**Background**

Shops that weld steel frames and racks in small batches need a floor-standing, six-axis arc welding robot. On many arms the torch cable hangs beside the wrist, catches on the work and wears out. About 300 robots a year are wanted.

**Goals**

- Reach 1.49 m from the base axis to the wrist centre.
- Carry 6 kg, centred 80 mm ahead of the tool face, and bear it at 3 g.
- Turn at 130°/s or more on the three main axes and 240°/s on the three wrist axes.
- Travel at least 280° at the base, 220° at the elbow, 110° either way in wrist bend and 300° either way in torch roll.
- Return to a taught point within ±0.1 mm.
- Keep the torch cable within the forearm and wrist. It must be changeable without taking the wrist apart.
- Weld at 350 A, 50 % duty, with no welding current in bearings or earth wires.
- Hold its pose when power fails, and resume without a reference run.

**Constraints**

- Mass at most 170 kg.
- Wrist at most 160 mm wide, to enter between frame members.
- Floor: M16 bolts on a 300 mm square.
- Tool face: ISO 9409-1-50-4-M6.
- Torch cable: 18 mm across, with a 20 mm plug.
- The robot carries a 3 kg wire feeder, fed from a drum on the floor.
- The existing cabinet supplies motors at 220 V three-phase, 4.15 kW in all, 24 V and 5 V.
- Protection IP54, among spatter, grinding dust and fume.
- Parts that stick out must bear a hand's push of 200 N.

**Design reasoning**

**What the stretched arm asks**

The worst static case is the arm stretched level. I divide the reach into 160 mm from the base axis to the shoulder, 570 mm of lower arm, and a 750 mm forearm lying 140 mm above the elbow axis. That gives 160 + 570 + √(750² + 140²) = 1,493 mm.

With estimated masses of 23 kg for the lower arm, 17 for the elbow with feeder, 8 for the forearm and 3 for the head, J2 holds 9.81 × (23 × 0.285 + 17 × 0.62 + 8 × 1.10 + 3 × 1.38 + 6 × 1.506) ≈ 383 N m with the forearm level, and a few more at full reach. J3 holds about 129 N m by the same sum from the elbow.

A size 20 cycloidal reducer is rated at 167 N m. It suits J3 and fails at J2, which gets a size 40, rated at 412 and 1,029 N m peak. The payload at 3 g adds (180 − 59) × 1.506 = 182 N m, well inside the peak. J1 lifts no weight but swings about 53 kg m². Reaching 149°/s in 0.25 s takes 550 N m, so it gets the same size 40.

All three reducers are 121:1, so 3,000 rpm gives 149°/s. The motors are rated at 4.77, 7.16 and 2.39 N m, or 577, 866 and 289 N m at J1, J2 and J3. J2's reaches its 1,500 W at 2,000 rpm, so at 3,000 about 4.77 N m is left, still 577 N m at the joint. The reducers are the limit, and the controller must hold the peaks down.

**Where the elbow's drive sits**

I could put the J3 drive at the shoulder and work the elbow by a parallel rod. That takes 7.7 kg off the elbow and 7.7 × 9.81 × 0.57 = 43 N m off J2. But a parallelogram can't pass its in-line positions, so it stays under 180°, and the brief wants 220°. The drive goes on the elbow, which then turns from 170° up to 83° down.

The lower arm stands on one side only. The 34 kg beyond it hangs about 110 mm beside its middle and twists it with 334 × 0.11 = 37 N m. A closed cast box with 6 mm walls takes that at under 1 MPa, and leaves room inside for the conduit.

**A cable through the wrist**

The torch cable must lie on the J4 and J6 axes, so no motor can. The 20 mm plug sets the chain of bores at J4: a guide tube of 21 mm bore and 25 mm outside, then a fixed sleeve of 38 mm bore, then a strain-wave unit of 44 mm bore. The four 4.5 mm wrist leads lie in the 6.5 mm ring between tube and sleeve. A 200 W motor beside the axis drives the unit by belt, 26 to 42 teeth, for 81:1 in all.

The J5 and J6 motors could sit behind the elbow and drive through concentric tubes. That takes two tubes more than half a metre long, turning round the cable, with bearings at both ends and bevel gears at the wrist. It would save little: the two 100 W motors weigh 0.64 kg each and cost J3 only 7 N m. So both lie across the wrist body.

J6's motor doesn't fit in the head either: with its shaft it is 119 mm long, and only 106 mm separates the J5 axis from the tool face. Instead a belt drives a cross shaft on the J5 axis. Mitre gears turn a lay shaft, whose pinion drives a spur wheel on a hollow strain-wave unit. J5 therefore turns J6 a little, and the controller cancels it.

With J5 bent square, the payload's lever is 106 + 80 = 186 mm: 11 N m, about 13 with the head. J4 is rated at 36 N m and J5 at 22. At 3 g the payload asks 33 N m, against peaks of 98 and 57. J6, at 13 N m, holds 6 kg up to 220 mm off its axis. A 6816 ball bearing helps the J4 unit's crossed rollers. Holding the whole overhang at rest, it would see about 1 kN.

The head's sleeve has a bell mouth of 55 mm radius, and a swivel in the torch keeps J6 from twisting the cable.

**Cables round the base**

J1's motor stands on its axis, so nothing passes through the middle. Four trunk cables and the gas hose lie in two flat bands that roll round the pedestal in opposite ways. Each stands in a U of 80 mm radius, nowhere tighter than 70. That is 5.4 diameters of the 13 mm cables, so they must be high-flex types rated for five.

Welding current has its own 13 mm lead up the outside of the lower arm. The feeder stands on a laminate plate, and the collision sensor on a laminate disc. Their screws run in insulating bushes, so the current's only return is the work lead.

**Metal and process at 300 a year**

Dies for die casting would hardly be used at this volume, and weldments suit the cored ducts badly. The large pieces are sand cast, with milled seats. Base, turret and lower arm are ductile iron for stiffness. Beyond J3 every kilogram counts: at the wrist centre it costs J2 13 N m. Elbow, wrist body, head and wrist covers are therefore A356 aluminium.

The forearm is a turned 6061 tube, 104 mm outside and 84 inside. Strength doesn't set it: 180 N at 662 mm gives 1.9 MPa. The 10 mm wall holds the ring of twelve M4 threads. Shafts, hub, flange and sleeves are turned; flat covers, brackets and motor plates are laser cut. Lay shaft and spur wheel are case-hardened.

Motors, reducers, bearings, belts, feeder, sensor and torch are bought. Every axis motor has a 24 V brake and a multi-turn encoder, kept alive by cells in the rear panel.

**Putting it together and getting back in**

The harness is wired to the panel and drawn into the open base. The turret, with the J1 reducer in it, is lowered and bolted from below. J1 and J2 motors, lower arm and a bench-built elbow follow. The forearm slides in through its seal and is screwed to J4 from inside, and then come wrist body, head, wrist motors and belts. Covers, feeder and torch close the job.

The driven pulleys have no flanges, so a belt comes off sideways once its motor is slid inward. The J4 belt encircles the cables; to change it, they must be drawn back and the fixed sleeve's funnel unscrewed. The clips in the base have no hatch; a short key reaches them through the panel's tunnel and the turret's side cover. Pins and keys in the links set each axis's zero.

**Against the brief**

- Reach: met, 1,493 mm.
- Payload: met on drive torque, but not yet shown at J2. Its static margin is well under 10 %, on estimated masses, so the links must be weighed, and lightened if heavier. The reducers' bearings at 3 g are to be tested.
- Speed: met as top speed, 149°/s on the main axes; 330, 270 and 390°/s on the wrist. J2's motor and those of the wrist then run above their rated speed, so the torque left there is to be tested.
- Travel: met, 330° at the base, 253° at the elbow, ±130° bend before the arch's guard is added, ±360° roll.
- Repeatability: to be tested.
- Torch cable: partly missed. It runs inside forearm and head, but between them it lies in the wrist's open arch, where its slack can bow out below. Before release, a fixed guard must be added under the arch to hold the bow in; its shape has to be worked out against the swinging head, and may cost some of the 20° of bend beyond the brief. Its plug passes every bore, but hardly the corrugated sheath in the arch, only 22 mm outside; that must become a split one before the cable can be changed as asked. I estimate that full bend leaves only about 4 mm of spare length; its flexing life is to be tested.
- Welding current: 350 A at half duty is 247 A effective, 5 A/mm² in 50 mm². Heating is to be tested. The insulation is in place. Left bare, the feeder's power clamp and its four screw heads under the shelf would be live to the touch, so the feeder is bought with a split rubber hood that encloses the clamp with its terminal and tube, and push-on caps cover the heads. Protection from touch is still missed on the rest of the feeder: the screws end in its housing, so housing, rolls and wire inlet are at welding voltage too. Before release, an insulating cover must be added over them; it has to be worked out round the liner, the gas hose and the leads, with air for the motor and a way in to the rolls. The collision sensor and the torch's brass clamp are live too, and need a flexible insulating boot. The model still lacks this cover, the boot and the arch's guard.
- Power failure: brakes and encoder cells are fitted; holding is to be tested. The cells must be changed with power on. So that the arm can't move meanwhile, the cabinet's stop button must be pressed and locked first: it cuts the motors and lets the brakes close, but leaves the encoders their 5 V.
- Mass: estimated at 150 kg, to be weighed.
- Wrist width: met, 2 × (55 + 0.85 + 14.5) = 141 mm.
- Floor, tool face and torch cable sizes: met, with 18 mm holes on a 300 mm square; four M6 on a 50 mm circle and a 31.5 mm pilot; a 21 mm bore for the 20 mm plug.
- Wire feeder: 3 kg, on the elbow; how its liner follows J1 is to be tested.
- Supply: met, 4,150 W of motors at 220 V. The cabinet must also give 8.3 A at 24 V and 0.6 A at 5 V, which the buyer has yet to confirm.
- IP54: missed as drawn. Six open 6.6 mm drains in the base's floor need filter plugs, and the feeder motor's vents a filter in its cover. The rest is to be tested, above all at the felt ring under the turret and the grommet in which the guide tube turns.
- Hand's push: met in bending for feeder shelf and liner bracket. Pushed at its rear end, the 8 mm shelf sees about 100 MPa at its 38 mm neck, feeder included, and the bracket about 95 across its screw holes. Both are S235, which yields at 235. Plugs, conduit elbows and torch are to be tested.

Some weak spots stay open. The J1 stop pin and the elbow's front buffer are renewed after a hit at full speed, and the elbow is then inspected; that its casting survives must first be worked out. With J4 rolled past 90°, a wrist cover can touch the shoulder about 1° beyond J3's range. J3 has 33° to spare, so its range must be cut and the front buffer made taller. The trunk cables' life at such tight bends needs a long test.

design.py (build123d, millimetres) builds the pieces and their assembly, and ends with product, the parts list, where each made piece names the folder of its shop programs. Its other words: bodies: what moves as one, the first standing still; joins: how the copies of a body hold; joints: a tree, each at 0 in the pose drawn; couples: gears, screws, belts and cables; cables: drawn only; order: each copy with the way it comes from, and how far; show: about six seconds of the product at work; stands: false if it is held, hung or bolted down; mounted: what a wall, door or bench holds; yearly: how many are made in a year; spec: the ratings, loads, sizes and flows of such a product; drives: what moves each axis; tools: tool points with their payload. Part 1 of 5:

FILE: design.py
"""Six-axis arc welding robot with a hollow wrist: 1.49 m reach, 6 kg payload."""

import math
from functools import cache
from typing import NamedTuple

from build123d import *


# ---------------------------------------------------------------- Ways to place things

X, Y, Z = Vector(1, 0, 0), Vector(0, 1, 0), Vector(0, 0, 1)
CUT = Mode.SUBTRACT


def on_xy(z):
    return Plane.XY.offset(z)


def on_xz(y):
    return Plane.XZ.offset(-y)


def on_yz(x):
    return Plane.YZ.offset(x)


def facing(origin, out, across=None):
    """A frame at origin with its z along out and its x along across."""
    return Location(Plane(origin, across or (Y if abs(out.X) > 0.9 else X), out))


def along_x(y=0, z=0):
    return facing((0, y, z), X)


def along_y(x=0, z=0):
    return facing((x, 0, z), Y)


def polar(radius, angle, centre=(0, 0)):
    return centre[0] + radius * math.cos(math.radians(angle)), centre[1] + radius * math.sin(math.radians(angle))


def ring(pcd, count, first=0):
    return [polar(pcd / 2, first + 360 * k / count) for k in range(count)]


def oblong(u0, u1, v0, v1, radius=0):
    return [(u0, v0, radius), (u1, v0, radius), (u1, v1, radius), (u0, v1, radius)]


def bow(radius, start, end, centre=(0, 0), count=2):
    """Rounded corners that together make one arc from the angle start to the angle end."""
    step = (end - start) / count
    return [(*polar(radius / math.cos(math.radians(step / 2)), start + step * (k + 0.5), centre), radius) for k in range(count)]


def wrap(radius, before, after, centre=(0, 0)):
    """The counter-clockwise arc that a string from the corner before to the corner after lies on."""
    start, end = (math.degrees(math.atan2(p[1] - centre[1], p[0] - centre[0]) + side * math.acos(radius / math.dist(p[:2], centre)))
                  for p, side in ((before, 1), (after, -1)))
    return bow(radius, start, start + (end - start) % 360, centre, 3)


def tangent(radius, angle, length, centre=(0, 0)):
    """The point that lies length along the tangent of a circle, counter-clockwise."""
    return polar(length, angle + 90, polar(radius, angle, centre))


class Holes(NamedTuple):
    """A pattern of holes: spots on a face whose z points out of the metal. A depth is the thread's where they are tapped."""
    face: Location
    spots: list
    d: float
    depth: float
    through: bool = False
    pitch: float = 0

    def at(self, lift=0):
        return [self.face * Pos(u, v, lift) for u, v in self.spots]

    @property
    def lead(self):
        return self.pitch or PITCH[self.d]

    @property
    def core(self):
        return math.ceil(round((self.d - self.lead) * 10, 3)) / 10


class Notch(NamedTuple):
    """A zero notch in a rim about the z of a frame. It opens to +x, down to the radius bottom, and runs from the seam at start to end."""
    frame: Location
    bottom: float
    start: float
    end: float


def holes_xz(y, out, spots, *sizes, **more):
    """Holes at (x, z) spots in a face that looks along +y (out = 1) or -y (out = -1)."""
    return Holes(facing((0, y, 0), Y * out), [(x, -out * z) for x, z in spots], *sizes, **more)


def holes_yz(x, out, spots, *sizes, **more):
    """Holes at (y, z) spots in a face that looks along +x (out = 1) or -x (out = -1)."""
    return Holes(facing((x, 0, 0), X * out), [(y, out * z) for y, z in spots], *sizes, **more)


def back(frame, z=0):
    """The frame turned over about its x, at its own height z."""
    return frame * Pos(0, 0, z) * Rot(180, 0, 0)


# ---------------------------------------------------------------- Standard sizes

PITCH = {3: 0.5, 4: 0.7, 5: 0.8, 6: 1.0, 8: 1.25, 10: 1.5, 12: 1.75, 14: 2.0}  # ISO 261
CLEARANCE = {3: 3.4, 4: 4.5, 5: 5.5, 6: 6.6, 8: 9, 10: 11, 14: 15.5}  # ISO 273
CAP_HEAD = {3: (5.5, 2.5), 4: (7, 3), 5: (8.5, 4), 6: (10, 5), 8: (13, 6), 10: (16, 8), 14: (21, 12)}  # ISO 4762: head, key
BUTTON_HEAD = {3: (5.7, 2), 4: (7.6, 2.5), 5: (9.5, 3), 6: (10.5, 4)}  # ISO 7380: head, key
COUNTERBORE = {3: 6, 4: 8, 5: 10, 6: 11, 8: 14, 10: 18, 14: 24}
WASHER, LOCK_WASHER = {3: (3.2, 9, 0.8), 4: (4.3, 9, 0.8), 6: (6.4, 12, 1.6)}, (4.3, 8, 0.5)  # ISO 7093, ISO 7089 and DIN 6797: bore, outside, thickness
E_CLIP, E_CLIP_GROOVE = (6, 12, 0.7), 0.75  # DIN 6799: groove, outside, thickness; the groove's width
BALL_BEARING = {"626": (6, 19, 6), "688": (8, 16, 5), "698": (8, 19, 6), "6706": (30, 37, 4), "6816": (80, 100, 10)}  # bore, outside, width
DRAFT = math.tan(math.radians(1.1))
LEAD_IN, SPOT_FACE = 0.5, 2
PLAY, JOURNAL_GRIP, JOURNAL_PLAY = 0.04, 0.005, 0.015  # off every made spigot; on a k5 journal; off a g6 journal, on which a ring floats
PRESS_SEAT = {name: BALL_BEARING[name][1] - grip for name, grip in (("6816", 0.03), ("6706", 0.02))}  # bores for pressed outer rings
COVER_T, GASKET_T, GASKET_GAP = 3, 1, 0.85
CORD, CORD_GROOVE = 2, (1.5, 2.8)  # O-ring cord; groove depth and width
FACE_CORD, FACE_GROOVE = 3, (2.3, 4)  # likewise, in a flat face
CLIP_BAND, CLIP_LINING = (1, 15), 1.5  # DIN 3016 clip with rubber lining: the band's thickness and width
STOP_PIN_D, BUFFER_D = 20, 40  # the stop pins of J1 and J2, and their polyurethane sleeves
# Every axis has its zero: a pin goes through two holes (J2, J3, J5), or a key lies in two notches (J1, J4, J6)
ZERO_PIN, WRIST_ZERO_PIN, NOTCH_W, NOTCH_LENGTH = 6, 4, 3, 7
GLAND_D, GLAND_PITCH, GLAND_SEAT, GLAND_H = 20, 1.5, 30, 20  # EN 62444, M20
UNION_D, UNION_PITCH, UNION_SEAT, UNION_ENDS = 14, 1, 22, (-19, 13)  # push-in bulkhead union, M14 x 1
FITTING_D, FITTING_PITCH, FITTING_BEND, FITTING_OUTLET = 32, 1.5, 33, (45, 0, 38)  # conduit elbow, EN 60423 M32
CONDUIT_D, WELD_LEAD_D, TORCH_CABLE_D, SHEATH_D, WRIST_LEAD_D, LINER_D, HOSE_D = 28, 13, 18, 22, 4.5, 9, 6
# The holes (u, v, diameter) in the rubber insert of each kind of gland
MOTOR_INSERT, WELD_INSERT = ((2.5, -2, 8), (-3.5, 2.5, 5.5)), ((0, 0, WELD_LEAD_D),)
USER_INSERT = ((4.2, -0.6, 6), (0, 4.6, 5.5), (-4.8, 0.6, 5), (0.3, -5.6, 3), (-3.4, -4.4, 3))


def clip_eye(d, span=0):
    """The middle of a clip's loop, as (x, z) from the foot of its screw. A twin clip's loop is span wider than high."""
    radius = d / 2 + CLIP_LINING + CLIP_BAND[0]
    return -radius - 5 - span / 2, radius


# ---------------------------------------------------------------- Axes

J2_X, J2_Z, ARM_LENGTH, J4_Z, FOREARM_LENGTH = 160, 412, 570, 140, 750
LEAN, DROOP, WRIST_BEND = 28, 23, 69
RANGE = {"J1": (-165, 165), "J2": (-75, 135), "J3": (-170, 83), "J4": (-180, 180), "J5": (-130, 130), "J6": (-360, 360)}

FLOOR = Location()
ARM = Pos(J2_X, 0, J2_Z) * Rot(0, -LEAN, 0)
ELBOW = ARM * Pos(0, 0, ARM_LENGTH) * Rot(0, DROOP, 0)
WRIST = ELBOW * Pos(FOREARM_LENGTH, 0, J4_Z)
HEAD = WRIST * Rot(0, WRIST_BEND, 0)



class Servo(NamedTuple):
    """An AC servo with brake and absolute encoder. z = 0 is the flange face and the shaft points to +z."""
    watts: int
    torque: float
    grams: int
    frame: float
    flange: float
    pilot: tuple  # diameter, length
    pcd: float
    screw: int
    shaft: tuple  # diameter, length
    lengths: tuple  # stator, brake, encoder
    cap: float
    plug: float  # thread of the power socket; 0 where the sockets are flat blocks
    ribbed: bool = True


SERVO_100 = Servo(1500, 4.77, 5200, 100, 12, (95, 6), 115, 8, (22, 55), (100, 36, 32), 70, 23)
SERVO_130 = Servo(1500, 7.16, 7000, 130, 12, (110, 6), 145, 8, (22, 55), (78, 36, 42), 92, 23)
SERVO_80 = Servo(750, 2.39, 3000, 80, 8, (70, 6), 90, 6, (19, 35), (68, 30, 24), 68, 17, ribbed=False)
SERVO_60 = Servo(200, 0.64, 1300, 60, 7, (50, 3), 70, 5, (14, 30), (52, 28, 24), 52, 12)
SERVO_40 = Servo(100, 0.32, 640, 40, 5, (30, 2.5), 46, 4, (8, 25), (48, 27, 19), 35, 0, ribbed=False)
SIGNAL_PLUG, SOCKET_H, KEY_W, DRAW_BOLT = 12, 9, 6, 6  # M12 circular connector; DIN 6885 key
SHAFT_FLAT = 1
# The socket block of a wrist motor: its outline and its stations; its two sockets look to the encoder's end
WRIST_BLOCK, WRIST_BLOCK_Z = oblong(19, 29, -11, 11, 1), (-11, -23)
WRIST_SOCKETS = {kind: back(FLOOR, WRIST_BLOCK_Z[1]) * Pos(24.5, v) for kind, v in (("power", -6), ("signal", 6))}
# Latching plugs: a power nose is too thick for a signal socket, a signal nose too wide for a power socket, and each goes in one way round
PLUG_NOSES = {"power": [(-3, -3, 0.5), (3, -3, 0.5), (3, 3, 2.5), (-3, 3, 2.5)], "signal": [(-2, -4, 0.5), (2, -3, 0.5), (2, 3, 0.5), (-2, 4, 0.5)]}
LATCH_PLUG = (9, 16, 7)  # diameter, length, and the depth of its socket


class Cycloid(NamedTuple):
    """A two-stage cycloidal reducer. z = 0 is the seat of its case and the output looks to +z."""
    size: int
    grams: int
    flange: tuple  # diameter, thickness
    spigot: tuple  # diameter, length behind the seat
    nose: float
    carrier: tuple  # diameter, face
    tail: tuple  # diameter, length behind the seat
    motor: float  # motor face behind the seat
    case_pcd: float
    case_screw: tuple
    out_pcd: float
    out_screw: tuple
    dowel: tuple
    sleeve: float  # outside of the input gear
    face_ring: float  # bore of the O-ring with which the link closes the open carrier


RV40 = Cycloid(40, 9300, (190, 24), (160, 12), 42, (132, 46), (124, 30), 54, 175, (8, 30), 84, (14, 25), (8, 20), 36, 115)
RV20 = Cycloid(20, 4700, (145, 21), (120, 10), 28, (100, 32), (96, 33), 53, 133, (6, 25), 62, (10, 25), (8, 20), 30, 85)
RV_RATIO, RV_CASE_SCREWS, RV_CLUSTER, RV_PILOT = 121, 16, 40, 3
DOWEL_PLAY = 0.1  # of a carrier's dowel in its link: the pilot centres the link, and the dowel only clocks it
GREASE_PLUG, OUTLET_PLUG = (10, 10), (8, 10)
GUARD_WIDTH, GUARD_SCREWS = {40: 12, 20: 6}, (90, 180)  # by reducer size; angles of the set screws


class Wave(NamedTuple):
    """A strain-wave unit with its crossed-roller bearing. z = 0 is the seat of its flange and the output looks to +z."""
    size: int
    ratio: int
    grams: int
    flange: tuple  # diameter, from, to
    spigot: tuple  # diameter, from, to
    output: tuple  # diameter, face
    shaft: tuple  # outside, bore, end of the input
    case_pcd: float
    case_screw: tuple
    out_pcd: float
    out_screws: int
    out_screw: tuple
    dowel: tuple  # radius, angle, length


# The units of J4 and J6 are of the large-bore kind
WAVE_J4 = Wave(25, 50, 1750, (110, -8, 0), (88, 0, 30), (70, 38), (56, 44, -16), 98, (4, 16), 54, 8, (5, 20), (29, 22.5, 12))
WAVE_J5 = Wave(20, 100, 650, (70, -7, 0), (58, 0, 18), (50, 22), (8, 0, -21), 64, (3, 14), 25, 8, (5, 14), (21, 0, 12))
WAVE_J6 = Wave(20, 50, 850, (84, 0, 8), (66, -15, 0), (60, 11), (30, 26, -27), 76, (3, 12), 40, 6, (3, 12), (26, 90, 12))
WAVE_CASE_SCREWS, WAVE_DOWEL, WAVE_DOWEL_IN, WAVE_PLATE = 12, 4, 6, 13
# The h8 dowel of each unit is pressed into its link on the bench, to the floor of a reamed hole, and slides into the output's H7 hole
WAVE_DOWEL_SEAT = (WAVE_DOWEL - 0.03, 6.5)  # diameter, depth
HOLLOW_FLAT = 0.5  # depth of the flat on the hollow input of J6


def cycloid_case_spots(rv):
    return ring(rv.case_pcd, RV_CASE_SCREWS, 180 / RV_CASE_SCREWS)


def cycloid_out_spots(rv):
    return [polar(rv.out_pcd / 2, side + k * RV_CLUSTER) for side in (0, 180) for k in (-1, 0, 1)]


def cycloid_holes(rv, servo, seat):
    """The tapped holes of a housing for a reducer's case and for its motor."""
    return (Holes(seat, cycloid_case_spots(rv), rv.case_screw[0], 2.25 * rv.case_screw[0]),
            Holes(back(seat, -rv.motor), ring(servo.pcd, 4, 45), servo.screw, 1.5 * servo.screw + 3))


def carrier_holes(rv, seat, plate):
    """Screw holes, dowel hole and the thread of the grease inlet in the plate that is bolted on a carrier."""
    outside, inside = seat * Pos(0, 0, rv.carrier[1] + plate), back(seat, rv.carrier[1])
    return (Holes(outside, cycloid_out_spots(rv), CLEARANCE[rv.out_screw[0]], plate, True),
            Holes(inside, [(0, -rv.out_pcd / 2)], rv.dowel[0] + DOWEL_PLAY, rv.dowel[1] / 2 + 2),
            Holes(outside, [(0, 0)], GREASE_PLUG[0], plate, True))


def face_ring_r(rv):
    return (rv.face_ring + FACE_CORD) / 2


def outlet_tap(x, y, z, boss, angle):
    """Grease leaves a reducer on its motor's side, through the boss that lies along y"""
    u, v = polar(1, angle)
    return Holes(facing((x + boss * u, y, z + boss * v), Vector(u, 0, v), Y), [(0, 0)], OUTLET_PLUG[0], 21, True)


def wave_case_spots(wave):
    return ring(wave.case_pcd, WAVE_CASE_SCREWS, 180 / WAVE_CASE_SCREWS)


def wave_out_spots(wave):
    return ring(wave.out_pcd, wave.out_screws, 30 * (wave is WAVE_J6))


def wave_dowel_spot(wave):
    return polar(*wave.dowel[:2])


# ---------------------------------------------------------------- Base


class Band(NamedTuple):
    """Cables side by side that roll round J1: the angles of their clip on the base's floor, of their U, and of their clip in the turret."""
    floor: float
    turn: float
    top: float

    @property
    def way(self):
        return math.copysign(1, self.turn - self.floor)


BASE_R, BASE_TOP, BASE_UNDER, BASE_FLOOR, BASE_WALL, BASE_PLINTH = 150, 124, 3, 14, 9, 2
J1_SEAT = facing((0, 0, 171), -Z)
J1_FACE = J1_SEAT.position.Z - RV40.carrier[1]
PEDESTAL_R, PEDESTAL_WALL, PEDESTAL_PLATE = 72, 14, 20
BASE_DRAINS = Holes(Pos(0, 0, BASE_FLOOR), ring(200, 6, 30), 6.6, BASE_FLOOR - BASE_UNDER, True)  # they also hold the casting on the mill
DUST_RING_R, DUST_RING, DUST_GROOVE = 145.5, (5, 5), (6, 1.5)  # the felt ring in the gap of J1 and its groove: width and height
FOOT_TIP, FOOT_T, FOOT_HALF, FOOT_RIB_TOP, FOOT_RIB_T = 228, 21, (52, 44), 50, 10
FOOT_ANGLES = (45, 135, 225, 315)
ANCHOR_SQUARE, ANCHOR_PAIR, ANCHOR_D, ANCHOR_SEAT = 300, 18, 18, 34  # one M16 hole of each foot lies on a 300 square
ANCHOR_OUT = math.sqrt(ANCHOR_SQUARE ** 2 / 2 - ANCHOR_PAIR ** 2)
ANCHORS = Holes(Pos(0, 0, FOOT_T), [tangent(ANCHOR_OUT, a, t) for a in FOOT_ANGLES for t in (-ANCHOR_PAIR, ANCHOR_PAIR)], ANCHOR_D, FOOT_T, True)
BOX_REAR, BOX_STEP, BOX_HALF, BOX_NECK, BOX_MOUTH = -295, -235, 100, 110, oblong(-82, 82, 20, 108, 8)
# For the four DIN 580 eyes, 340 kg each, by which the whole robot is slung; they come out when it stands
LIFT_TAPS, LIFT_SEAT = Holes(Pos(0, 0, FOOT_T), [polar(180, a) for a in FOOT_ANGLES], 12, FOOT_T, True), 30
# The turret's lug meets the sleeve of this pin at 168 degrees either way; the pin is renewed after a hit at full speed
STOP_R, STOP_PIN, BUFFER_H, STOP_BOSS_Z = 174, (STOP_PIN_D, 50), 26, 75
STOP_HOLE = Holes(Pos(0, 0, BOX_NECK - SPOT_FACE), [(-STOP_R, 0)], STOP_PIN_D, STOP_PIN[1] - BUFFER_H)
ZERO_RIB, BASE_NOTCH = oblong(-8, 8, BASE_R - 6, BASE_R + 3, 2), Notch(Rot(0, 0, 90), BASE_R, BASE_TOP, BASE_TOP - NOTCH_LENGTH)
GREASE_WAY = holes_yz(-75, -1, [(0, 55)], 10, 14, True)  # for the tube from the J1 carrier
EARTH_LEDGE, EARTH_SEAT, LUG_T = oblong(67.5, 100, 51.5, 64.5, 6), 15, 1
BASE_EARTH = holes_yz(BOX_REAR + 30, -1, [(74, 58)], 4, 6)
# The J1 loop: two flat bands of high-flex cable, rated for bends of five diameters, roll round the pedestal in opposite ways. Each stands in a U
# from the base's floor up into the turret's ring channel, whose roof and walls guide its upper leg
POWER_BAND, SIGNAL_BAND = BANDS = Band(220, 331, 243), Band(172, 84, 181)
LOOP_R, LOOP_TOP, LOOP_OVAL = 114, 192, 1.1  # the U is a little longer than a half circle, and nowhere tighter than R70
LOOP_CLIP = (13, 13)  # twin clips: their height inside, and how much wider they are
LOOP_LINES = {"weld": (POWER_BAND, WELD_LEAD_D, -6.5, 0), "main motors": (POWER_BAND, 13, 6.5, 0), "arm motors": (SIGNAL_BAND, 11, -7.4, -0.6),
              "encoder": (SIGNAL_BAND, 11, 7.4, -0.6), "gas": (SIGNAL_BAND, HOSE_D, 0, 3.6)}  # diameter; outward and upward from the band's middle on the floor
LOOP_EAR, LOOP_LIFT = clip_eye(*LOOP_CLIP)
BASE_LOOP_TAPS = Holes(Pos(0, 0, BASE_FLOOR), [polar(LOOP_R + LOOP_EAR, band.floor) for band in BANDS], 5, BASE_FLOOR - BASE_UNDER, True)
TURRET_LOOP_TAPS = Holes(back(FLOOR, LOOP_TOP), [polar(LOOP_R - LOOP_EAR, -band.top) for band in BANDS], 5, 8)
# The upper clips hang under two lugs in the cable duct, over gaps in the skirt that let a driver in: outlines as (radius, along the band)
LOOP_LUG, LOOP_LUG_T, LOOP_GAP = oblong(92, 144, -8, 22, 3), 13, oblong(115, 142, -9, 9, 3)
PANEL_OUTLINE = oblong(-97, 97, 7, 120, 5)
PANEL_TAPS = holes_yz(BOX_REAR, -1, [(y, z) for y in (-90, 90) for z in (18, 64, 110)], 5, 11)
J1_SCREWS, J1_DOWEL, J1_GREASE = carrier_holes(RV40, J1_SEAT, PEDESTAL_PLATE + SPOT_FACE)

# Connector panel and what it carries, as (y, z); all its screw holes are blind
PANEL_T = 10
PANEL_IN = BOX_REAR - GASKET_GAP
PANEL_OUT = PANEL_IN - PANEL_T
SOCKET_SPOTS, SOCKET_SHELL, SOCKET_DEPTH = {"weld": (-61, 85), "motor": (-12, 85), "encoder": (37, 85)}, {"weld": 24, "motor": 28, "encoder": 24}, 20
SHELLS = {24: (35, 38.1, 44.5, 34.9), 28: (41, 44.5, 50.8, 39.7)}  # MIL-DTL-5015 flange receptacles: body, thread, flange, pitch of the screws
SOCKET_OUTLINE = {shell: oblong(*[s * flange / 2 for s in (-1, 1, -1, 1)], 4) for shell, (_, _, flange, _) in SHELLS.items()}
SOCKET_SCREWS = {shell: ring(pitch * math.sqrt(2), 4, 45) for shell, (*_, pitch) in SHELLS.items()}
SOCKET_TAPS = holes_yz(PANEL_OUT, -1, [(y + u, z + v) for name, (y, z) in SOCKET_SPOTS.items() for u, v in SOCKET_SCREWS[SOCKET_SHELL[name]]], 3, 5)
UNION_TAPS = holes_yz(PANEL_OUT, -1, [(72, 96), (72, 72)], UNION_D, PANEL_T, True, UNION_PITCH)  # shielding gas, J1 grease
PANEL_EARTH = holes_yz(PANEL_IN, 1, [(76, 59)], 4, 6)
BOARD_SIZE, BOARD_T, BOARD_AT, BOARD_HOLES, BOARD_HOLE, STANDOFF_H, STANDOFF_STUD = (76, 34), 1.6, (-38, 39), (68, 26), 3.2, 8, 4
BOARD_SPOTS = [(u * BOARD_HOLES[0] / 2, v * BOARD_HOLES[1] / 2) for u in (-1, 1) for v in (-1, 1)]
BOARD_TAPS = holes_yz(PANEL_IN, 1, [(BOARD_AT[0] + u, BOARD_AT[1] + v) for u, v in BOARD_SPOTS], 3, 5)
BOARD_PLUGS = (31, -31)  # along the board: from the battery, to the encoders
BATTERY_AT, BATTERY_DEPTH, BATTERY_BODY, BATTERY_FLANGE = (40, 38), 19, oblong(-28, 28, -16, 16, 4), oblong(-37, 37, -20, 20, 3)
BATTERY_SCREWS = [(u, v) for u in (-33, 33) for v in (-13, 13)]
BATTERY_TAPS = holes_yz(PANEL_OUT, -1, [(BATTERY_AT[0] + u, BATTERY_AT[1] + v) for u, v in BATTERY_SCREWS], 3, 5)

# ---------------------------------------------------------------- Turret

SKIRT_R, SKIRT_Z, SKIRT_TOP, DRUM_R, SHOULDER_Z, DECK_Z, TURRET_WALL = 152, 126, 155, 140, 198, 219, 9
J2_SEAT = facing((J2_X, -11, J2_Z), -Y)
BOSS_R, BOSS_FAR, STAND_NEAR, MOTOR_RECESS_R = 96, 75, -8, 86
CAVITY_STEP = 4  # cored cavities behind a reducer are this much under its spigot bore
WELL, WELL_HALF, WELL_IN = oblong(-70, 74, 200, 316, 3), 72, 60
WELL_PAD, WELL_PAD_CORNER = 53, 22  # the J1 motor's pad in the well: half its width, and its corners
STAND = [(70, 200), (120, 150), (147, 150, 4), (250, 320, 12), (253, 400), (70, 400)]
STAND_POCKET = [(152, 196, 6), (215, 196), (280, 312), (238, 312, 5), (238, 380), (152, 380)]
STAND_RELIEF = oblong(80, 140, 219, 380, 10)
STAND_RIB = [(92, 190), (130, 172), (160, 255, 20), (160, 305, 4), (147, 305, 4), (147, 257, 20), (122, 203, 20), (92, 208)]
STAND_RIB_Y, STAND_RIB_BLEND = -38, 6
SHELF_Z, SHELF_REACH = 272, ((0, 152), (STAND_RIB_Y, 150), (-142, 94))
ZERO_LUG, ZERO_LUG_FAR = [(132, 499), (190, 499), (176, 506, 9), (176, 538, 2), (146, 538, 2), (146, 506, 9)], 18
J2_ZERO_R = 116
ZERO_HOLE = holes_xz(STAND_NEAR, -1, [(J2_X, J2_Z + J2_ZERO_R)], ZERO_PIN, 32, True)
SKIRT_NOTCH = BASE_NOTCH._replace(start=SKIRT_Z, end=SKIRT_Z + NOTCH_LENGTH)
# The sleeved pin on the lower arm (radius, degrees ahead of the arm) meets the stand's rib at J2 = 144, and a lug behind the boss
J2_PIN_R, J2_PIN_AHEAD, J2_BACK_STOP = 118, 26, RANGE["J2"][0] - 1.5
BACK_LUG_FACE = 90 - J2_BACK_STOP - J2_PIN_AHEAD + math.degrees(math.asin(BUFFER_D / 2 / J2_PIN_R))
BACK_LUG = [(*polar(BOSS_R + 3.5, BACK_LUG_FACE, (J2_X, J2_Z)), 2), (*polar(124, BACK_LUG_FACE, (J2_X, J2_Z)), 2), (53, 427, 3), (61.5, 427, 2)]
BACK_LUG_Y, BACK_LUG_ROOT = (-40, 30), [(*polar(BOSS_R - 6, BACK_LUG_FACE + 0.5, (J2_X, J2_Z)), 2), (54, 471, 2), (54, 424, 3), (70, 400, 2)]
RIB_GUSSET = [(112, 275, 2), (152, 275), (152, 303), (140, 303, 4)]  # behind the rib's stop face
J2_OUTLET = outlet_tap(J2_X, 12, J2_Z, BOSS_R, 135)
# Four holes by which the casting is screwed down on the mill
TURRET_VENTS = holes_xz(STAND_NEAR - 1, -1, [(x, z) for x in (104, 124) for z in (240, 258)], 6.6, 14, True)
STOP_LUG, STOP_LUG_HALF, STOP_LUG_IN, LUG_BOSS = oblong(140, 178, 116, 154, 5), 16, 157, (164, 8, 157)  # the boss: x, radius, top
DUCT_Y, DUCT_FAR = -147, 22
DUCT_FACE = [(-176, 213, 2), (89, 213, 3), (95, 270, 4), (20, 315, 6), (-98, 312, 6), (-176, 222, 4)]
DUCT_BODY = [(-176, 139, 5), (-14, 139, 5), (-14, 213), *DUCT_FACE[1:]]
DUCT_MOUTH = [(-152, 227, 4), (76, 227, 6), (80, 263, 6), (16, 301, 6), (-91, 298, 6)]
DUCT_FLOOR = 153
DUCT_SHAFT = [(-167, DUCT_FLOOR, 5), (-100, DUCT_FLOOR), (-100, 227), (-70, 227, 5), (-70, 304, 5), (-94, 304, 5), (-167, 218, 5)]
DUCT_TAPS = holes_xz(DUCT_Y, -1, [(-166, 221), (-40, 220), (83, 221), (87, 267), (18, 308), (-95, 305)], 5, 9)
CONDUIT_AT, CONDUIT_BOSS_TOP = (-34, -106), 317
CONDUIT_FLAT, CONDUIT_FLAT_END = oblong(CONDUIT_AT[0] - 36, CONDUIT_AT[0] + 36, CONDUIT_BOSS_TOP, CONDUIT_BOSS_TOP + 6), CONDUIT_AT[1] + 22
CONDUIT_TAP = Holes(Pos(0, 0, CONDUIT_BOSS_TOP), [CONDUIT_AT], FITTING_D, 22, True, FITTING_PITCH)
OUTLET_PAD, OUTLET_WAY = oblong(-11, 11, 198, 220, 5), 68  # grease leaves J1 at its highest point
OUTLET_TAP = holes_xz(112, 1, [(0, 210)], OUTLET_PLUG[0], 12)
TURRET_GLANDS = holes_xz(DUCT_FAR - SPOT_FACE, 1, [(-89, 280), (-125, 228)], GLAND_D, 12, True, GLAND_PITCH)
WELD_GLAND = holes_yz(DUCT_BODY[0][0] + 1, -1, [(-75, 172)], GLAND_D, 12, True, GLAND_PITCH)
BLOCK_SIZE, BLOCK_EARS = (56, 20, 18), 66  # plug blocks of the harness
TURRET_BLOCK_AT = (22, -WELL_HALF - 4, 250)
TRUNK_CLIP_TAP, TRUNK_CLIP_D = holes_xz(TURRET_BLOCK_AT[1], -1, [(-62, 284)], 5, 8), 28  # it holds the trunks before their plugs
TURRET_BLOCK_TAPS = holes_xz(TURRET_BLOCK_AT[1], -1, [(TURRET_BLOCK_AT[0] + s * BLOCK_EARS / 2, TURRET_BLOCK_AT[2]) for s in (-1, 1)], 4, 8)
BRACKET_Y, BRACKET_PAD = 80, oblong(-62, -2, 276, 306, 8)
BRACKET_TAPS = holes_xz(BRACKET_Y, 1, [(-48, 291), (-16, 291)], 8, 12)
J1_CASE_TAPS, J1_MOTOR_TAPS = cycloid_holes(RV40, SERVO_100, J1_SEAT)
J2_CASE_TAPS, J2_MOTOR_TAPS = cycloid_holes(RV40, SERVO_130, J2_SEAT)

# Liner bracket: x runs down its arm from the tip
BRACKET_FRAME = facing((-231, BRACKET_Y, 472), Y) * Rot(0, 0, 27)
BRACKET_T, BRACKET_HALF, BRACKET_LENGTH = 8, 32, 236
GUIDE_SIZE, GUIDE_BORE, GUIDE_FLARE, GUIDE_COVER, LINER_COUPLING_SIZE = (30, 50, 36), 16, 5, 3, (18, 45)  # DIN 3015 clamp, size 3
GUIDE_TAPS = Holes(Pos(24, 4, BRACKET_T) * Rot(0, 0, 22), ring(33, 2, 90), 6, BRACKET_T, True)

# ---------------------------------------------------------------- Lower arm: z runs from J2 to J3

J2_ON_ARM = facing((0, J2_SEAT.position.Y, 0), -Y)
J3_Y = -25
J3_ON_ARM = facing((0, J3_Y, ARM_LENGTH), -Y)
ARM_FACE = J2_SEAT.position.Y - RV40.carrier[1]
ARM_IN, HUB_RIM, HUB_FLOOR, ARM_WALL = -60, -99, -79, 6
HUB_R, HUB_WALL = (78, 55), 8
# Sections: z, half width, y where the bevel starts, half width of the crown, y of the crown
ARM_ROWS = [(0, 77.5, -99, 40, -158), (95, 71, -99, 41, -163), (190, 63, -102, 42, -167), (285, 57, -105, 41, -168),
            (380, 53.5, -103, 40, -163), (475, 53, -100, 40, -153), (570, 54.5, -99, 40, -140)]
ARM_CROWN = [(-90, -50), (-90, HUB_RIM), (22, HUB_RIM, 25), (82, -175), (472, -175), (512, HUB_RIM, 12), (640, HUB_RIM), (640, -50)]  # (z, y)
DISH_TOP, BULKHEAD_WAY, WAY_FLARE = (64, 488), oblong(-22, 22, -134, -88, 18), 7
J2_SCREWS, J2_DOWEL, J2_GREASE = carrier_holes(RV40, J2_ON_ARM, ARM_FACE - HUB_FLOOR)
J3_SCREWS, J3_DOWEL, J3_GREASE = carrier_holes(RV20, J3_ON_ARM, ARM_FACE - HUB_FLOOR)
DISC_T, DISC_R = 1.5, (60, 43)  # discs over the carriers' screws, with two screws each
J2_DISC_TAPS = holes_xz(HUB_FLOOR, -1, [(0, -20), (0, 20)], 4, 8)
J3_DISC_TAPS = holes_xz(HUB_FLOOR, -1, [(0, ARM_LENGTH - 16), (0, ARM_LENGTH + 16)], 4, 8)
CLIP_PADS, CLIP_PLATE, CLIP_SCREWS = ((102, -166), (466, -158)), (62, 22), 48  # (z, y) of each pad
CLIP_BOSS = 14
CLIP_BOSSES = [(oblong(x - CLIP_BOSS / 2, x + CLIP_BOSS / 2, z - CLIP_PLATE[1] / 2, z + CLIP_PLATE[1] / 2, 3), y)
               for z, y in CLIP_PADS for x in (-CLIP_SCREWS / 2, CLIP_SCREWS / 2)]
# The core's vents lie under the clip plates, and also hold the casting on the mill
CORE_VENTS = holes_xz(ARM_IN, 1, [(s * 10, z) for z, _ in CLIP_PADS for s in (-1, 1)], 9, 112, True)
CLIP_TAPS = [holes_xz(y, -1, [(s * CLIP_SCREWS / 2, z) for s in (-1, 1)], 4, 12, True) for z, y in CLIP_PADS]
CLIP_PLATE_T = 6
INLET_MOUTH = (14, 2)  # of both grease inlets, on the carrier's side: diameter and depth
J3_ZERO_AT = (-30, -82)  # from J3
ARM_ZERO_HOLES = holes_xz(ARM_IN, 1, [(0, J2_ZERO_R), (J3_ZERO_AT[0], ARM_LENGTH + J3_ZERO_AT[1])], ZERO_PIN, ARM_WALL + 1, True)
J2_PIN, J2_BUFFER_H, J2_PIN_BOSS = (STOP_PIN_D, 70), 45, (19, 33)  # the boss inside the arm: radius and height
J2_PIN_HOLE = holes_xz(ARM_IN, 1, [polar(J2_PIN_R, 90 - J2_PIN_AHEAD)], STOP_PIN_D, J2_PIN[1] - J2_BUFFER_H)
# The elbow's side box meets this buffer on the arm's back at J3 = -175
J3_BUFFER, J3_BUFFER_AT, J3_BUFFER_PAD = (30, 45, 8, 12), (-60, -82, 412), 18  # diameter, height, stud and its length; half the pad
J3_BUFFER_TAP = Holes(facing(J3_BUFFER_AT, Vector(-1, -DRAFT, 0), Z), [(0, 0)], J3_BUFFER[2], 14, True)

# ---------------------------------------------------------------- Elbow: x runs along the forearm from J3

J3_SEAT = facing((0, J3_Y, 0), -Y)
J4_AXIS = along_x(0, J4_Z)
J3_BOSS_R, J3_PAD_R, LEG_NEAR, LEG_FAR = 74, 58, -22, 20
ELBOW_REAR, ELBOW_FRONT, ELBOW_SIDE, ELBOW_FAR, ELBOW_TOP = 88, 188, -94, 58, 184
LEG = [(0, -20), (53, -50), (150, 35), (150, 60), (95, 60), (55, 71), (0, 60)]
LEG_SLOT = [(66, -60), (160, 17), (84, 17), (84, 50, 4), (40, 50)]
LEG_GUSSET = [(74, 36, 2), (82, 28, 2), (140, 62), (125, 70)]
ELBOW_BOX = [(91, 24, 4), (139, 24, 4), (ELBOW_FRONT, 73, 3), (ELBOW_FRONT, ELBOW_TOP, 3), (91, ELBOW_TOP, 3)]
BULGE_Z, BULGE_FLOOR = 50, 70  # the side box's underside; the floor over its buffer
BULGE = [(132, BULGE_Z, 4), (162, BULGE_Z, 4), (ELBOW_FRONT - 1, 74, 3), (ELBOW_FRONT - 1, ELBOW_TOP, 3), (91, ELBOW_TOP, 3), (91, 144, 5)]
BULGE_ROOM = [(132, BULGE_FLOOR, 3), (164, BULGE_FLOOR, 5), (180, 88, 5), (180, 168, 3), (171, 177, 3), (107, 177, 3), (98, 167, 3), (98, 146, 5)]
BULGE_WAY, BULGE_STEP = [(138, 56, 3), (152, 56, 5), (178, 86), (126, 86)], -48  # behind the buffer the floor steps down to the tunnel
TUNNEL = [(98, 31, 4), (136, 31, 4), (181, 76, 4), (181, 90), (98, 90)]
BULGE_TAPS = holes_xz(ELBOW_SIDE, -1, [(98, 177), (180, 177), (180, 77), (143, 64)], 4, 8)
CONDUIT_EYE = (144, 100)
BARREL_R, BAND_R, BAND_X, MOUTH_X, BARREL_IN, BELT_ROOM_R = 55, 57, 255, 263, 47, 56
ELBOW_DRUM = [(66, 70), (66, 112), (61, 144), (BARREL_R, 166)]  # (radius, x)
BARREL_PADS = ((oblong(ELBOW_FRONT - 4, 252, J4_Z - 12, J4_Z + 12, 3), BAND_R), (oblong(222, 250, J4_Z - 10, J4_Z + 10, 2), BAND_R + 1.5))  # outline, height over J4
BARREL_KEEL = oblong(ELBOW_FRONT - 4, 252, J4_Z - BAND_R, J4_Z - BARREL_IN, 1)
BARREL_BEAD = [(BARREL_R, ELBOW_FRONT - 6, 4), (BAND_R + 1.5, ELBOW_FRONT - 0.5, 1), (BARREL_R, ELBOW_FRONT + 2.5, 6)]  # the blend into the box: (radius, x)
J4_SEAT = J4_AXIS * Pos(0, 0, 140)
J4_WEB_X, J4_BEARING_X, SEAL_SIZE, SEAL_X = 156, 243, (85, 100, 7), 255  # DIN 3760 shaft seal
J4_CASE_TAPS = Holes(back(J4_SEAT), wave_case_spots(WAVE_J4), WAVE_J4.case_screw[0], 10)
J3_CASE_TAPS, J3_MOTOR_TAPS = cycloid_holes(RV20, SERVO_80, J3_SEAT)
J4_MOTOR_Y, WING_X, WING_END, WING_HALF, WING_ROOM, WING_HOLE = 97, 135, 133, 44, 28, 48
J4_PLATE, J4_PLATE_T, BELT_TRAVEL = oblong(-31, 34, -44, 44, 5), 6, 2
J4_PLATE_STEP = J4_MOTOR_Y + J4_PLATE[0][0] - BELT_TRAVEL - 0.5
J4_PLATE_SPOTS = [(u, v) for u in (-14, 22) for v in (-37, 37)]
J4_PLATE_TAPS = holes_yz(WING_X, 1, [(J4_MOTOR_Y + u, J4_Z + v) for u, v in J4_PLATE_SPOTS], 5, 10)
REAR_TAPS = holes_yz(ELBOW_REAR, -1, [polar(61, a, (0, J4_Z)) for a in (75, 150, 210, 285)] + [(WING_END - 10, J4_Z + s * 36) for s in (-1, 1)], 4, 8)
WRIST_WAY = holes_xz(-70, -1, [(110, 152)], 22, 26, True)
WAY_INSERT = tuple((u, v, WRIST_LEAD_D) for u, v in ((-1, 7), (-4, 2.4), (-4, -2.4), (-1, -7)))
J3_OUTLET = outlet_tap(0, 3, 0, J3_BOSS_R, 180)
ZERO_EAR, ELBOW_ZERO_HOLE = oblong(J3_ZERO_AT[0] - 9, J3_ZERO_AT[0] + 9, J3_ZERO_AT[1] - 9, -58, 8), holes_xz(LEG_NEAR, -1, [J3_ZERO_AT], ZERO_PIN, -LEG_NEAR, True)
BAND_NOTCH = Notch(J4_AXIS * Rot(0, 0, 180), BAND_R - 3, MOUTH_X, MOUTH_X - NOTCH_LENGTH)
# Sunk in a groove under the side box, where it has room to bulge, this buffer meets the arm's front at J3 = 84
FOLD_BUFFER, FOLD_BUFFER_AT, FOLD_SEAT_HALF = (30, 20, 8, 10), (147, -72, 59), 19  # diameter, height, stud and its length; half the groove
FOLD_BUFFER_TAP = Holes(facing(FOLD_BUFFER_AT, -Z), [(0, 0)], FOLD_BUFFER[2], BULGE_FLOOR - FOLD_BUFFER_AT[2], True)
ELBOW_GLANDS = holes_xz(ELBOW_FAR - SPOT_FACE, 1, [(113, 48), (147, 66)], GLAND_D, 10, True, GLAND_PITCH)
GAS_OUTLET = holes_xz(ELBOW_FAR - SPOT_FACE, 1, [(118, 74)], UNION_D, 10, True, UNION_PITCH)
ELBOW_BLOCK_AT = (169, -64, 127)
ELBOW_BLOCK_TAPS = holes_xz(ELBOW_BLOCK_AT[1], -1, [(ELBOW_BLOCK_AT[0], ELBOW_BLOCK_AT[2] + s * BLOCK_EARS / 2) for s in (-1, 1)], 4, 8)
PLATFORM_Z, PLATFORM_X = 75, (-30, 62)
SHELF_TAPS = Holes(Pos(0, 0, PLATFORM_Z), [(46, -10), (46, 10), (-18, 3)], 6, 12)
EYE_RELIEF = Holes(Pos(0, 0, PLATFORM_Z), [(3, 2)], CLEARANCE[6], 7)  # under the eye that lifts the upper arm

# Wire feeder and its shelf
SHELF_T, SHELF_X, SHELF_HALF = 8, (-212, 58), (40, 19)
SHELF_TOP = PLATFORM_Z + SHELF_T
FEEDER_X, FEEDER_Z, FEEDER_R, FEEDER_BODY = -164, 138, 50, (-210, -110)
FEEDER_VENTS = [oblong(FEEDER_X - 46, FEEDER_X - 34, FEEDER_Z + v - 1.5, FEEDER_Z + v + 1.5, 1) for v in (-9, 2, 9)]
# The feeder is at welding voltage: it stands on a laminate plate, and its screws go through the shelf in bushes
FEEDER_PLATE, FEEDER_PLATE_T = oblong(SHELF_X[0], FEEDER_BODY[1] + 5, -SHELF_HALF[0], SHELF_HALF[0], 5), 4
FEEDER_BUSH = (6.2, 9, SHELF_T + 3, 16, 2)  # bore, outside, length, flange and its thickness
FEEDER_FOOT = SHELF_TOP + FEEDER_PLATE_T
FEEDER_SCREWS = Holes(back(FLOOR, PLATFORM_Z), [(x, -y) for x in (-198, -132) for y in (0, 26)], FEEDER_BUSH[1], SHELF_T, True)
FEEDER_TAPS = Holes(back(FLOOR, FEEDER_FOOT), FEEDER_SCREWS.spots, 6, 14)
POWER_CLAMP_X, POWER_LUG, GAS_VALVE = (-22, 16), (2, -17, J4_Z - 2), (-121, 48, 100)
CLAMP_HOOD, HOOD_WALL = ((-83.5, 22), (-28, 13), (J4_Z - 21, J4_Z + 14)), 2  # round the clamp, its terminal and its tube: x, y and z
FEEDER_CAP = (FEEDER_BUSH[3], 19, 12)  # on a bush's flange, over the live screw head: bore, outside, length

# ---------------------------------------------------------------- Forearm: stations along J4


class Pulley(NamedTuple):
    """An HTD pulley."""
    pitch: float
    teeth: int

    @property
    def r(self):
        return round(self.teeth * self.pitch / math.pi / 2 - {3: 0.38, 5: 0.57}[self.pitch], 2)


GROOVE, GROOVE_FLARE = {3: (1.28, 0.91, 0.3), 5: (2.16, 1.56, 0.48)}, 7  # JB/T 7512.2 tooth gaps, by pitch: depth, root radius, tip radius; the flank's angle
J4_SMALL, J4_LARGE, WRIST_SMALL, WRIST_LARGE = Pulley(5, 26), Pulley(5, 42), Pulley(3, 20), Pulley(3, 30)
BELT_W, BELT_T = {3: 6, 5: 9}, {3: 1.2, 5: 1.7}
J4_BELT_X, J4_PULLEY_X, J4_PULLEY_PCD = 118.5, (112, 125, 127), 50
J4_PULLEY_RECESS = (56.5, J4_PULLEY_X[0] + 3.5)  # the screws' heads lie below the face: diameter and floor
J4_INPUT_X = J4_SEAT.position.X + WAVE_J4.shaft[2]
J4_OUTPUT_X = J4_SEAT.position.X + WAVE_J4.output[1]
J4_PULLEY_SCREWS = Holes(back(FLOOR, J4_PULLEY_RECESS[1]), ring(J4_PULLEY_PCD, 4, 45), CLEARANCE[3], J4_INPUT_X - J4_PULLEY_RECESS[1], True)
HUB_WALL_T, HUB_BORE, HUB_FLANGE_X, TUBE_PLAY = 10, 66, (264, 274), 0.07  # the spigots of hub and wrist are H7/f7 in the tube
HUB_SCREWS = Holes(Pos(0, 0, J4_OUTPUT_X + HUB_WALL_T), wave_out_spots(WAVE_J4), CLEARANCE[5], HUB_WALL_T, True)
HUB_DOWEL = Holes(back(FLOOR, J4_OUTPUT_X), [(wave_dowel_spot(WAVE_J4)[0], -wave_dowel_spot(WAVE_J4)[1])], *WAVE_DOWEL_SEAT)
TUBE_R, TUBE_BORE, TUBE_END, TUBE_WEB, TUBE_PILOT, TUBE_PCD = 52, 84, 438, 14, 63, 94
TUBE_SEAMS, TUBE_CHAMFER = [(2 * TUBE_R - 1, x, x + 1) for x in (280, 429)], 1.5  # diameter, from, to
TUBE_SCREWS = Holes(back(FLOOR, HUB_FLANGE_X[0]), ring(TUBE_PCD, 12, 15), CLEARANCE[4], HUB_FLANGE_X[1] - HUB_FLANGE_X[0], True)
TUBE_TAPS = Holes(back(FLOOR, HUB_FLANGE_X[1]), TUBE_SCREWS.spots, 4, 12)
WRIST_SPOTS = [polar(36.5, a) for a in (10, 74, 106, 170, 230, 310)]  # where a driver reaches them
WRIST_TAPS = Holes(Pos(0, 0, TUBE_END), WRIST_SPOTS, 6, TUBE_WEB, True)
HUB_NOTCH = Notch(Rot(0, 0, 180), BAND_NOTCH.bottom, *HUB_FLANGE_X[::-1])
# A dowel in each end of the tube clocks the wrist to that notch
CLOCK_PIN, CLOCK_SPOT = (4, 12), [(-TUBE_PCD / 2, 0)]
TUBE_PIN_HOLES = [Holes(face, CLOCK_SPOT, CLOCK_PIN[0], CLOCK_PIN[1] / 2) for face in (TUBE_TAPS.face, WRIST_TAPS.face)]

HUB_PIN_HOLE = Holes(Pos(0, 0, HUB_FLANGE_X[1]), CLOCK_SPOT, CLOCK_PIN[0], CLOCK_PIN[1] / 2 + 1)
# Through J4 the torch cable runs in a guide tube of its own, and the wrist's leads lie loose between that and a sleeve. The sleeve stands still:
# its funnel is screwed to the reducer's case and keeps the leads off the pulley, and the hub turns on its other end
GUIDE_TUBE, GUIDE_TUBE_X = (21, 25, 24), (78, 458)  # bore, outside, and the groove that the bulkhead seal holds
J4_SLEEVE, SLEEVE_PLAY = (38, 42, 43.5, 41), 0.3  # bore, outside, collar, journal; the play on a sleeve's journal
FUNNEL_D, FUNNEL_HALF, FUNNEL_X = 96, 36, (103, 106, 110)  # half its width over the flats; its mouth, the sleeve's end, its back
FUNNEL_SCREWS = Holes(back(FLOOR, FUNNEL_X[0]), ring(84, 2, 90), CLEARANCE[3], FUNNEL_X[2] - FUNNEL_X[0], True)
FUNNEL_TAPS = Holes(back(FLOOR, WAVE_J4.flange[1]), FUNNEL_SCREWS.spots, 3, 6)
FUNNEL_STANDOFF_H = round(J4_SEAT.position.X) + WAVE_J4.flange[1] - FUNNEL_X[2]
SLEEVE_GRIP, SLEEVE_BARB = 0.08, 0.6  # on the diameter

# ---------------------------------------------------------------- Wrist body: the origin is the wrist centre

COLLAR_X, COLLAR_R, BULKHEAD_X, SHELL_R, CHANNEL_R = (TUBE_END - FOREARM_LENGTH, -290), 54, -298, 50, 43
WRIST_SIDE, FORK_IN, FORK_X, J5_BOSS_R, J5_BOSS_IN, CHANNEL_ROOF = 55, 44, -138, {-1: 43, 1: 36}, -37, 15
WRIST_OUTLINE = {side: [(-293, 7, 8), (-183, 10, 60), (*tangent(r, -140, -9), 12), *bow(r, -140, 110, count=3),
                        (*tangent(r, 110, 8), 14), (-162, 77, 150), (-277, 75, 8), (-293, 57, 8)]
                 for side, r in J5_BOSS_R.items()}  # -1 is the near side, 1 the far one
ARCH = [(-283, -80), (-283, -54, 8), (-254, -33, 80), (-175, -15, 300), (-95, -15, 200), (-34, -33), (-34, -80)]
SHELL_HEM = 16  # the shell would run out to a feather edge below this
FORK_LUG = oblong(-4, 4, J5_BOSS_R[1] - 4, J5_BOSS_R[1] + 3, 1.5)  # on top of the far boss
FORK_RING = [(27.5, FORK_IN - 0.5), (31.5, FORK_IN - 0.5), (29.5, FORK_IN + 1.2, 1)]  # the ring in its inner face: (radius, y)
# The inner face of the near fork arm stands back where the head's barrel swings past it
FORK_RELIEF, FORK_RELIEF_DEPTH = [(*polar(r, angle), 4) for r, angle in ((36, 100), (100, 110), (100, 148), (36, 160))], 1.5
J5_MOTOR_X, J6_MOTOR_X, WRIST_MOTOR_Z, WRIST_MOTOR_Y = -251, -182, 45, 41
MOTOR_POCKET, WRIST_PLATE_T, WRIST_PLATE_SCREWS = (-22, 33, 23), 5, (-28, 39)
WRIST_PLATE = [(-36, -9, 5), (-22, -21, 5), (22, -21, 5), (46, -9, 5), (46, 9, 5), (22, 21, 5), (-22, 21, 5), (-36, 9, 5)]
WRIST_TRAVEL = (-1, 2.5)  # of a motor: back to tighten its belt, forward to take it off
RECESS_BOSS, RECESS_BOSS_IN = oblong(FORK_X - 6, FORK_X + 10, 27, 63, 5), 35  # inside the far fork arm, behind the J6 plate's seat
ROOF_BEVEL = [(FORK_X - 26, CHANNEL_ROOF - 0.5), (FORK_X + 2, CHANNEL_ROOF - 2), (FORK_X + 2, CHANNEL_ROOF + 11),
              (FORK_X - 13, CHANNEL_ROOF, 35)]  # where the torch cable bows up
SCREW_WINDOW = oblong(-18, 18, 26, 43, 5)  # between the motor pockets and on to the bulkhead, for the upper two screws
WRIST_MOTORS = ((J5_MOTOR_X, -1), (J6_MOTOR_X, 1))
WRIST_PLATE_TAPS = [holes_xz(side * WRIST_MOTOR_Y, side, [(x + u, WRIST_MOTOR_Z) for u in WRIST_PLATE_SCREWS], 4, 9) for x, side in WRIST_MOTORS]
WRIST_LEAD_HOLES = Holes(back(FLOOR, CHANNEL_ROOF), [(x + 20, 18 * side) for x, side in WRIST_MOTORS], 20, 9, True)  # wide enough for the plugs
POCKET_INSERT = tuple((5.5, v, WRIST_LEAD_D) for v in (-3.5, 3.5))
SLEEVE_LEADS, BULKHEAD_LEADS = (112, 140, 161, 182), (20, 42, 138, 160)  # angles at which the wrist's leads pass J4 and the bulkhead
WRIST_LEAD_BEND, LEAD_SLACK = 14, (18, 90)  # their bends; their bow in the forearm, outward and in degrees
BULKHEAD_INSERT = ((0, 0, GUIDE_TUBE[2] - 0.4), *[(*polar(16.8, -angle), WRIST_LEAD_D) for angle in BULKHEAD_LEADS])
WRIST_SCREWS = holes_yz(COLLAR_X[0], -1, WRIST_SPOTS, CLEARANCE[6], BULKHEAD_X - COLLAR_X[0], True)
WRIST_PIN_HOLE = holes_yz(COLLAR_X[0], -1, CLOCK_SPOT, HUB_PIN_HOLE.d, HUB_PIN_HOLE.depth)
WRIST_SPIGOT, BULKHEAD_SEAL_T = 4, 16
BULKHEAD_HOLE = holes_yz(COLLAR_X[0] - WRIST_SPIGOT, -1, [(0, 0)], 42, BULKHEAD_X - COLLAR_X[0] + WRIST_SPIGOT + 0.5)
ACCESS_HOLES = holes_yz(FORK_X, 1, WRIST_SPOTS[1:3], 12, 16, True)
COVER_SPOTS = {side: [(-280, 11), (-125, low), polar(r - 4, -86), polar(r - 4, 66), (-112, high), (-274, 71)]
               for (side, r), low, high in zip(J5_BOSS_R.items(), (2, 3.5), (59, 56.5))}
WRIST_COVER_TAPS = [holes_xz(side * WRIST_SIDE, side, spots, 3, 8) for side, spots in COVER_SPOTS.items()]
COVER_DEPTH, COVER_LIP, COVER_RIM, COVER_WALL, COVER_SEAT, COVER_STOCK, COVER_ROUND = 14.5, 5, 8, 3.3, 4.5, 1.5, 2.5
COVER_BOSS_R, COVER_RELIEF = 6, (38, 0.5)  # inside a cover: the bosses round its screws; diameter and depth of the milled rooms over its pulleys
J5_SEAT = facing((0, -45, 0), Y)
J5_CASE_TAPS = Holes(back(J5_SEAT), wave_case_spots(WAVE_J5), WAVE_J5.case_screw[0], J5_BOSS_IN - J5_SEAT.position.Y, True)
WRIST_BELT_Y = 61.5
J5_ZERO_AT = polar(32, 25)
FORK_ZERO_HOLE = holes_xz(WRIST_SIDE, 1, [J5_ZERO_AT], WRIST_ZERO_PIN, WRIST_SIDE - FORK_IN, True)  # the far gasket closes it

# Cartridge and cross shaft on the J5 axis, by y
CARTRIDGE_Y, CARTRIDGE_D, CARTRIDGE_FLANGE, CARTRIDGE_PCD, CARTRIDGE_LIP = (38, 43, 50, 54), 38, 54, 46, 3.5
CARTRIDGE_TAPS = holes_xz(CARTRIDGE_Y[2], 1, ring(CARTRIDGE_PCD, 4, 45), 3, CARTRIDGE_Y[2] - FORK_IN, True)
CARTRIDGE_SCREWS = Holes(Pos(0, 0, CARTRIDGE_Y[3]), CARTRIDGE_TAPS.spots, CLEARANCE[3], CARTRIDGE_Y[3] - CARTRIDGE_Y[2], True)
KEEPER_TAPS = Holes(Pos(0, 0, CARTRIDGE_Y[3]), ring(23, 2, 90), 3, 6)
DRIVER_SLOT, DRIVER_SLOT_ANGLE = (5, 1.5), 80  # across its nose, for the key of the gear's set screw: width and depth
CROSS_BEARINGS_Y = (CARTRIDGE_Y[0] + CARTRIDGE_LIP, CARTRIDGE_Y[3] - BALL_BEARING["688"][2])
CROSS_SHAFT_END, FLAT_LENGTH = 66, 8

# ---------------------------------------------------------------- Head: x runs along J6 from the wrist centre

HEAD_R, HEAD_TOP, HEAD_RIM, HEAD_FLOOR, CHEEK_GAP = 42, 47, 3, 56, 12
J6_AXIS = along_x()
J6_SEAT = J6_AXIS * Pos(0, 0, 85)
NEAR_CHEEK, FAR_CHEEK, CHEEK_STOCK = (30, -26), (24, 42), 2  # radius, outer face; what is milled off it
J5_OUTPUT_Y = J5_SEAT.position.Y + WAVE_J5.output[1]
HEAD_SCREWS = holes_xz(-CHEEK_GAP, 1, wave_out_spots(WAVE_J5), CLEARANCE[5], -CHEEK_GAP - J5_OUTPUT_Y, True)
HEAD_RECESS_D, HEAD_SCREW_SINK = 34.5, 5.5  # for the heads of those screws
HEAD_DOWEL = holes_xz(J5_OUTPUT_Y, -1, [wave_dowel_spot(WAVE_J5)], *WAVE_DOWEL_SEAT)
HEAD_ZERO_HOLE = holes_xz(FAR_CHEEK[1], 1, [J5_ZERO_AT], WRIST_ZERO_PIN, 6)
HEAD_NOTCH = Notch(J6_AXIS * Rot(0, 0, -90), HEAD_R - 2, J6_SEAT.position.X, J6_SEAT.position.X - NOTCH_LENGTH)
GEAR_ROOM_D, GEAR_ROOM_Y, GEAR_CAP_D = 35.4, 16.5, 35
# The head's sleeve stands still, and insulates the torch cable from every turning and earthed piece up to the sensor
J6_SLEEVE, J6_SLEEVE_X = (22, 25, 28, 30), (44, 47.5, 50, 124)  # bore, outside, neck, collar; its mouth, both ends of its neck, its end
BELL_R, BELL_X = 55, 59  # the cable bends over its bell mouth: the radius, and where it begins
BARB_ROOM = (J6_SLEEVE[2] + 1.5, J6_SLEEVE_X[0] - 0.5, J6_SLEEVE_X[1])  # diameter, from, to
HEAD_SEAL = (J6_SLEEVE[1], 33, 4)  # shaft seal in the tool flange: it runs on the sleeve and closes the gear room
MODULE, PINION_TEETH, WHEEL_TEETH, MITRE_TEETH, BACKLASH = 0.8, 19, 46, 20, 0.06
LAY_Y = MODULE * (PINION_TEETH + WHEEL_TEETH) / 2
MITRE_BORE, MITRE_HUB, MITRE_BACK, MITRE_FACE, MITRE_SCREW, MITRE_TOE = 6, 12, 15, 3.6, 11.8, 5.5
MITRE_SHIM = (6.1, 12, 0.5)  # DIN 988, behind each gear; its thickness is chosen from 0.3 to 0.7 to set the mesh
LAY_BEARINGS_X, LAY_WAY_D, SPUR_X, WHEEL_HUB = (21, HEAD_FLOOR - BALL_BEARING["698"][2]), 17.5, (58.5, 64), (34.5, 69.5)
LAY_SPACER = (MITRE_SHIM[0], 9, LAY_BEARINGS_X[0] - MITRE_BACK - MITRE_SHIM[2])
LAY_KEEPER, LAY_RELIEF_D = holes_yz(HEAD_FLOOR, 1, [polar(13, angle, (LAY_Y, 0)) for angle in (-116, 116)], 4, 8.5), 21
# The J6 reducer is set on the head, and the tool flange on its output, with flange sealant
J6_CASE_TAPS = Holes(J6_SEAT, wave_case_spots(WAVE_J6), WAVE_J6.case_screw[0], 9)
# Both gear rooms are filled with grease. It goes in over the mitres' mesh, by a passage beside the lay bearings to the pinion,
# and across the spur room to a passage that leads to the plugs in the near cheek
MITRE_INLET = Holes(Pos(0, 0, FAR_CHEEK[0]), [(7, LAY_Y + 4)], 6, 10, True)
GREASE_BYPASS, GREASE_RETURN = holes_yz(HEAD_FLOOR, 1, [(LAY_Y + 1, -13.5)], 5, 50), holes_yz(HEAD_FLOOR, 1, [(-18, 22)], 5, 27)
HEAD_PORTS = holes_xz(NEAR_CHEEK[1], -1, [(x, GREASE_RETURN.spots[0][1]) for x in (32, 41)], 4, 7.5)
WHEEL_TAP = Holes(facing((WHEEL_HUB[0] / 2, 0, (SPUR_X[1] + WHEEL_HUB[1]) / 2), X), [(0, 0)], 3, 3, True)

# Tool flange and torch, by station along J6
J6_OUTPUT_X = J6_SEAT.position.X + WAVE_J6.output[1]
FLANGE_D, FLANGE_X = 68, 106
TOOL_D, TOOL_PCD, TOOL_PILOT, TOOL_SCREW, TOOL_PIN = 63, 50, (31.5, 6), 6, (6, 12)  # ISO 9409-1-50-4-M6
ADAPTER_D, ADAPTER_X, INSULATOR_D, SENSOR_X = 66, 115, 64, (119, 146, 151)
FLANGE_SCREWS = Holes(Pos(0, 0, FLANGE_X), wave_out_spots(WAVE_J6), CLEARANCE[3], FLANGE_X - J6_OUTPUT_X, True)
FLANGE_TAPS = Holes(Pos(0, 0, FLANGE_X), ring(TOOL_PCD, 4, 45), TOOL_SCREW, FLANGE_X - J6_OUTPUT_X, True)
FLANGE_DOWEL = Holes(back(FLOOR, J6_OUTPUT_X), [polar(WAVE_J6.dowel[0], -WAVE_J6.dowel[1])], *WAVE_DOWEL_SEAT)
FLANGE_NOTCH = Notch(Rot(0, 0, -90), FLANGE_D / 2 - 2, J6_OUTPUT_X - 2, FLANGE_X - TOOL_PILOT[1])
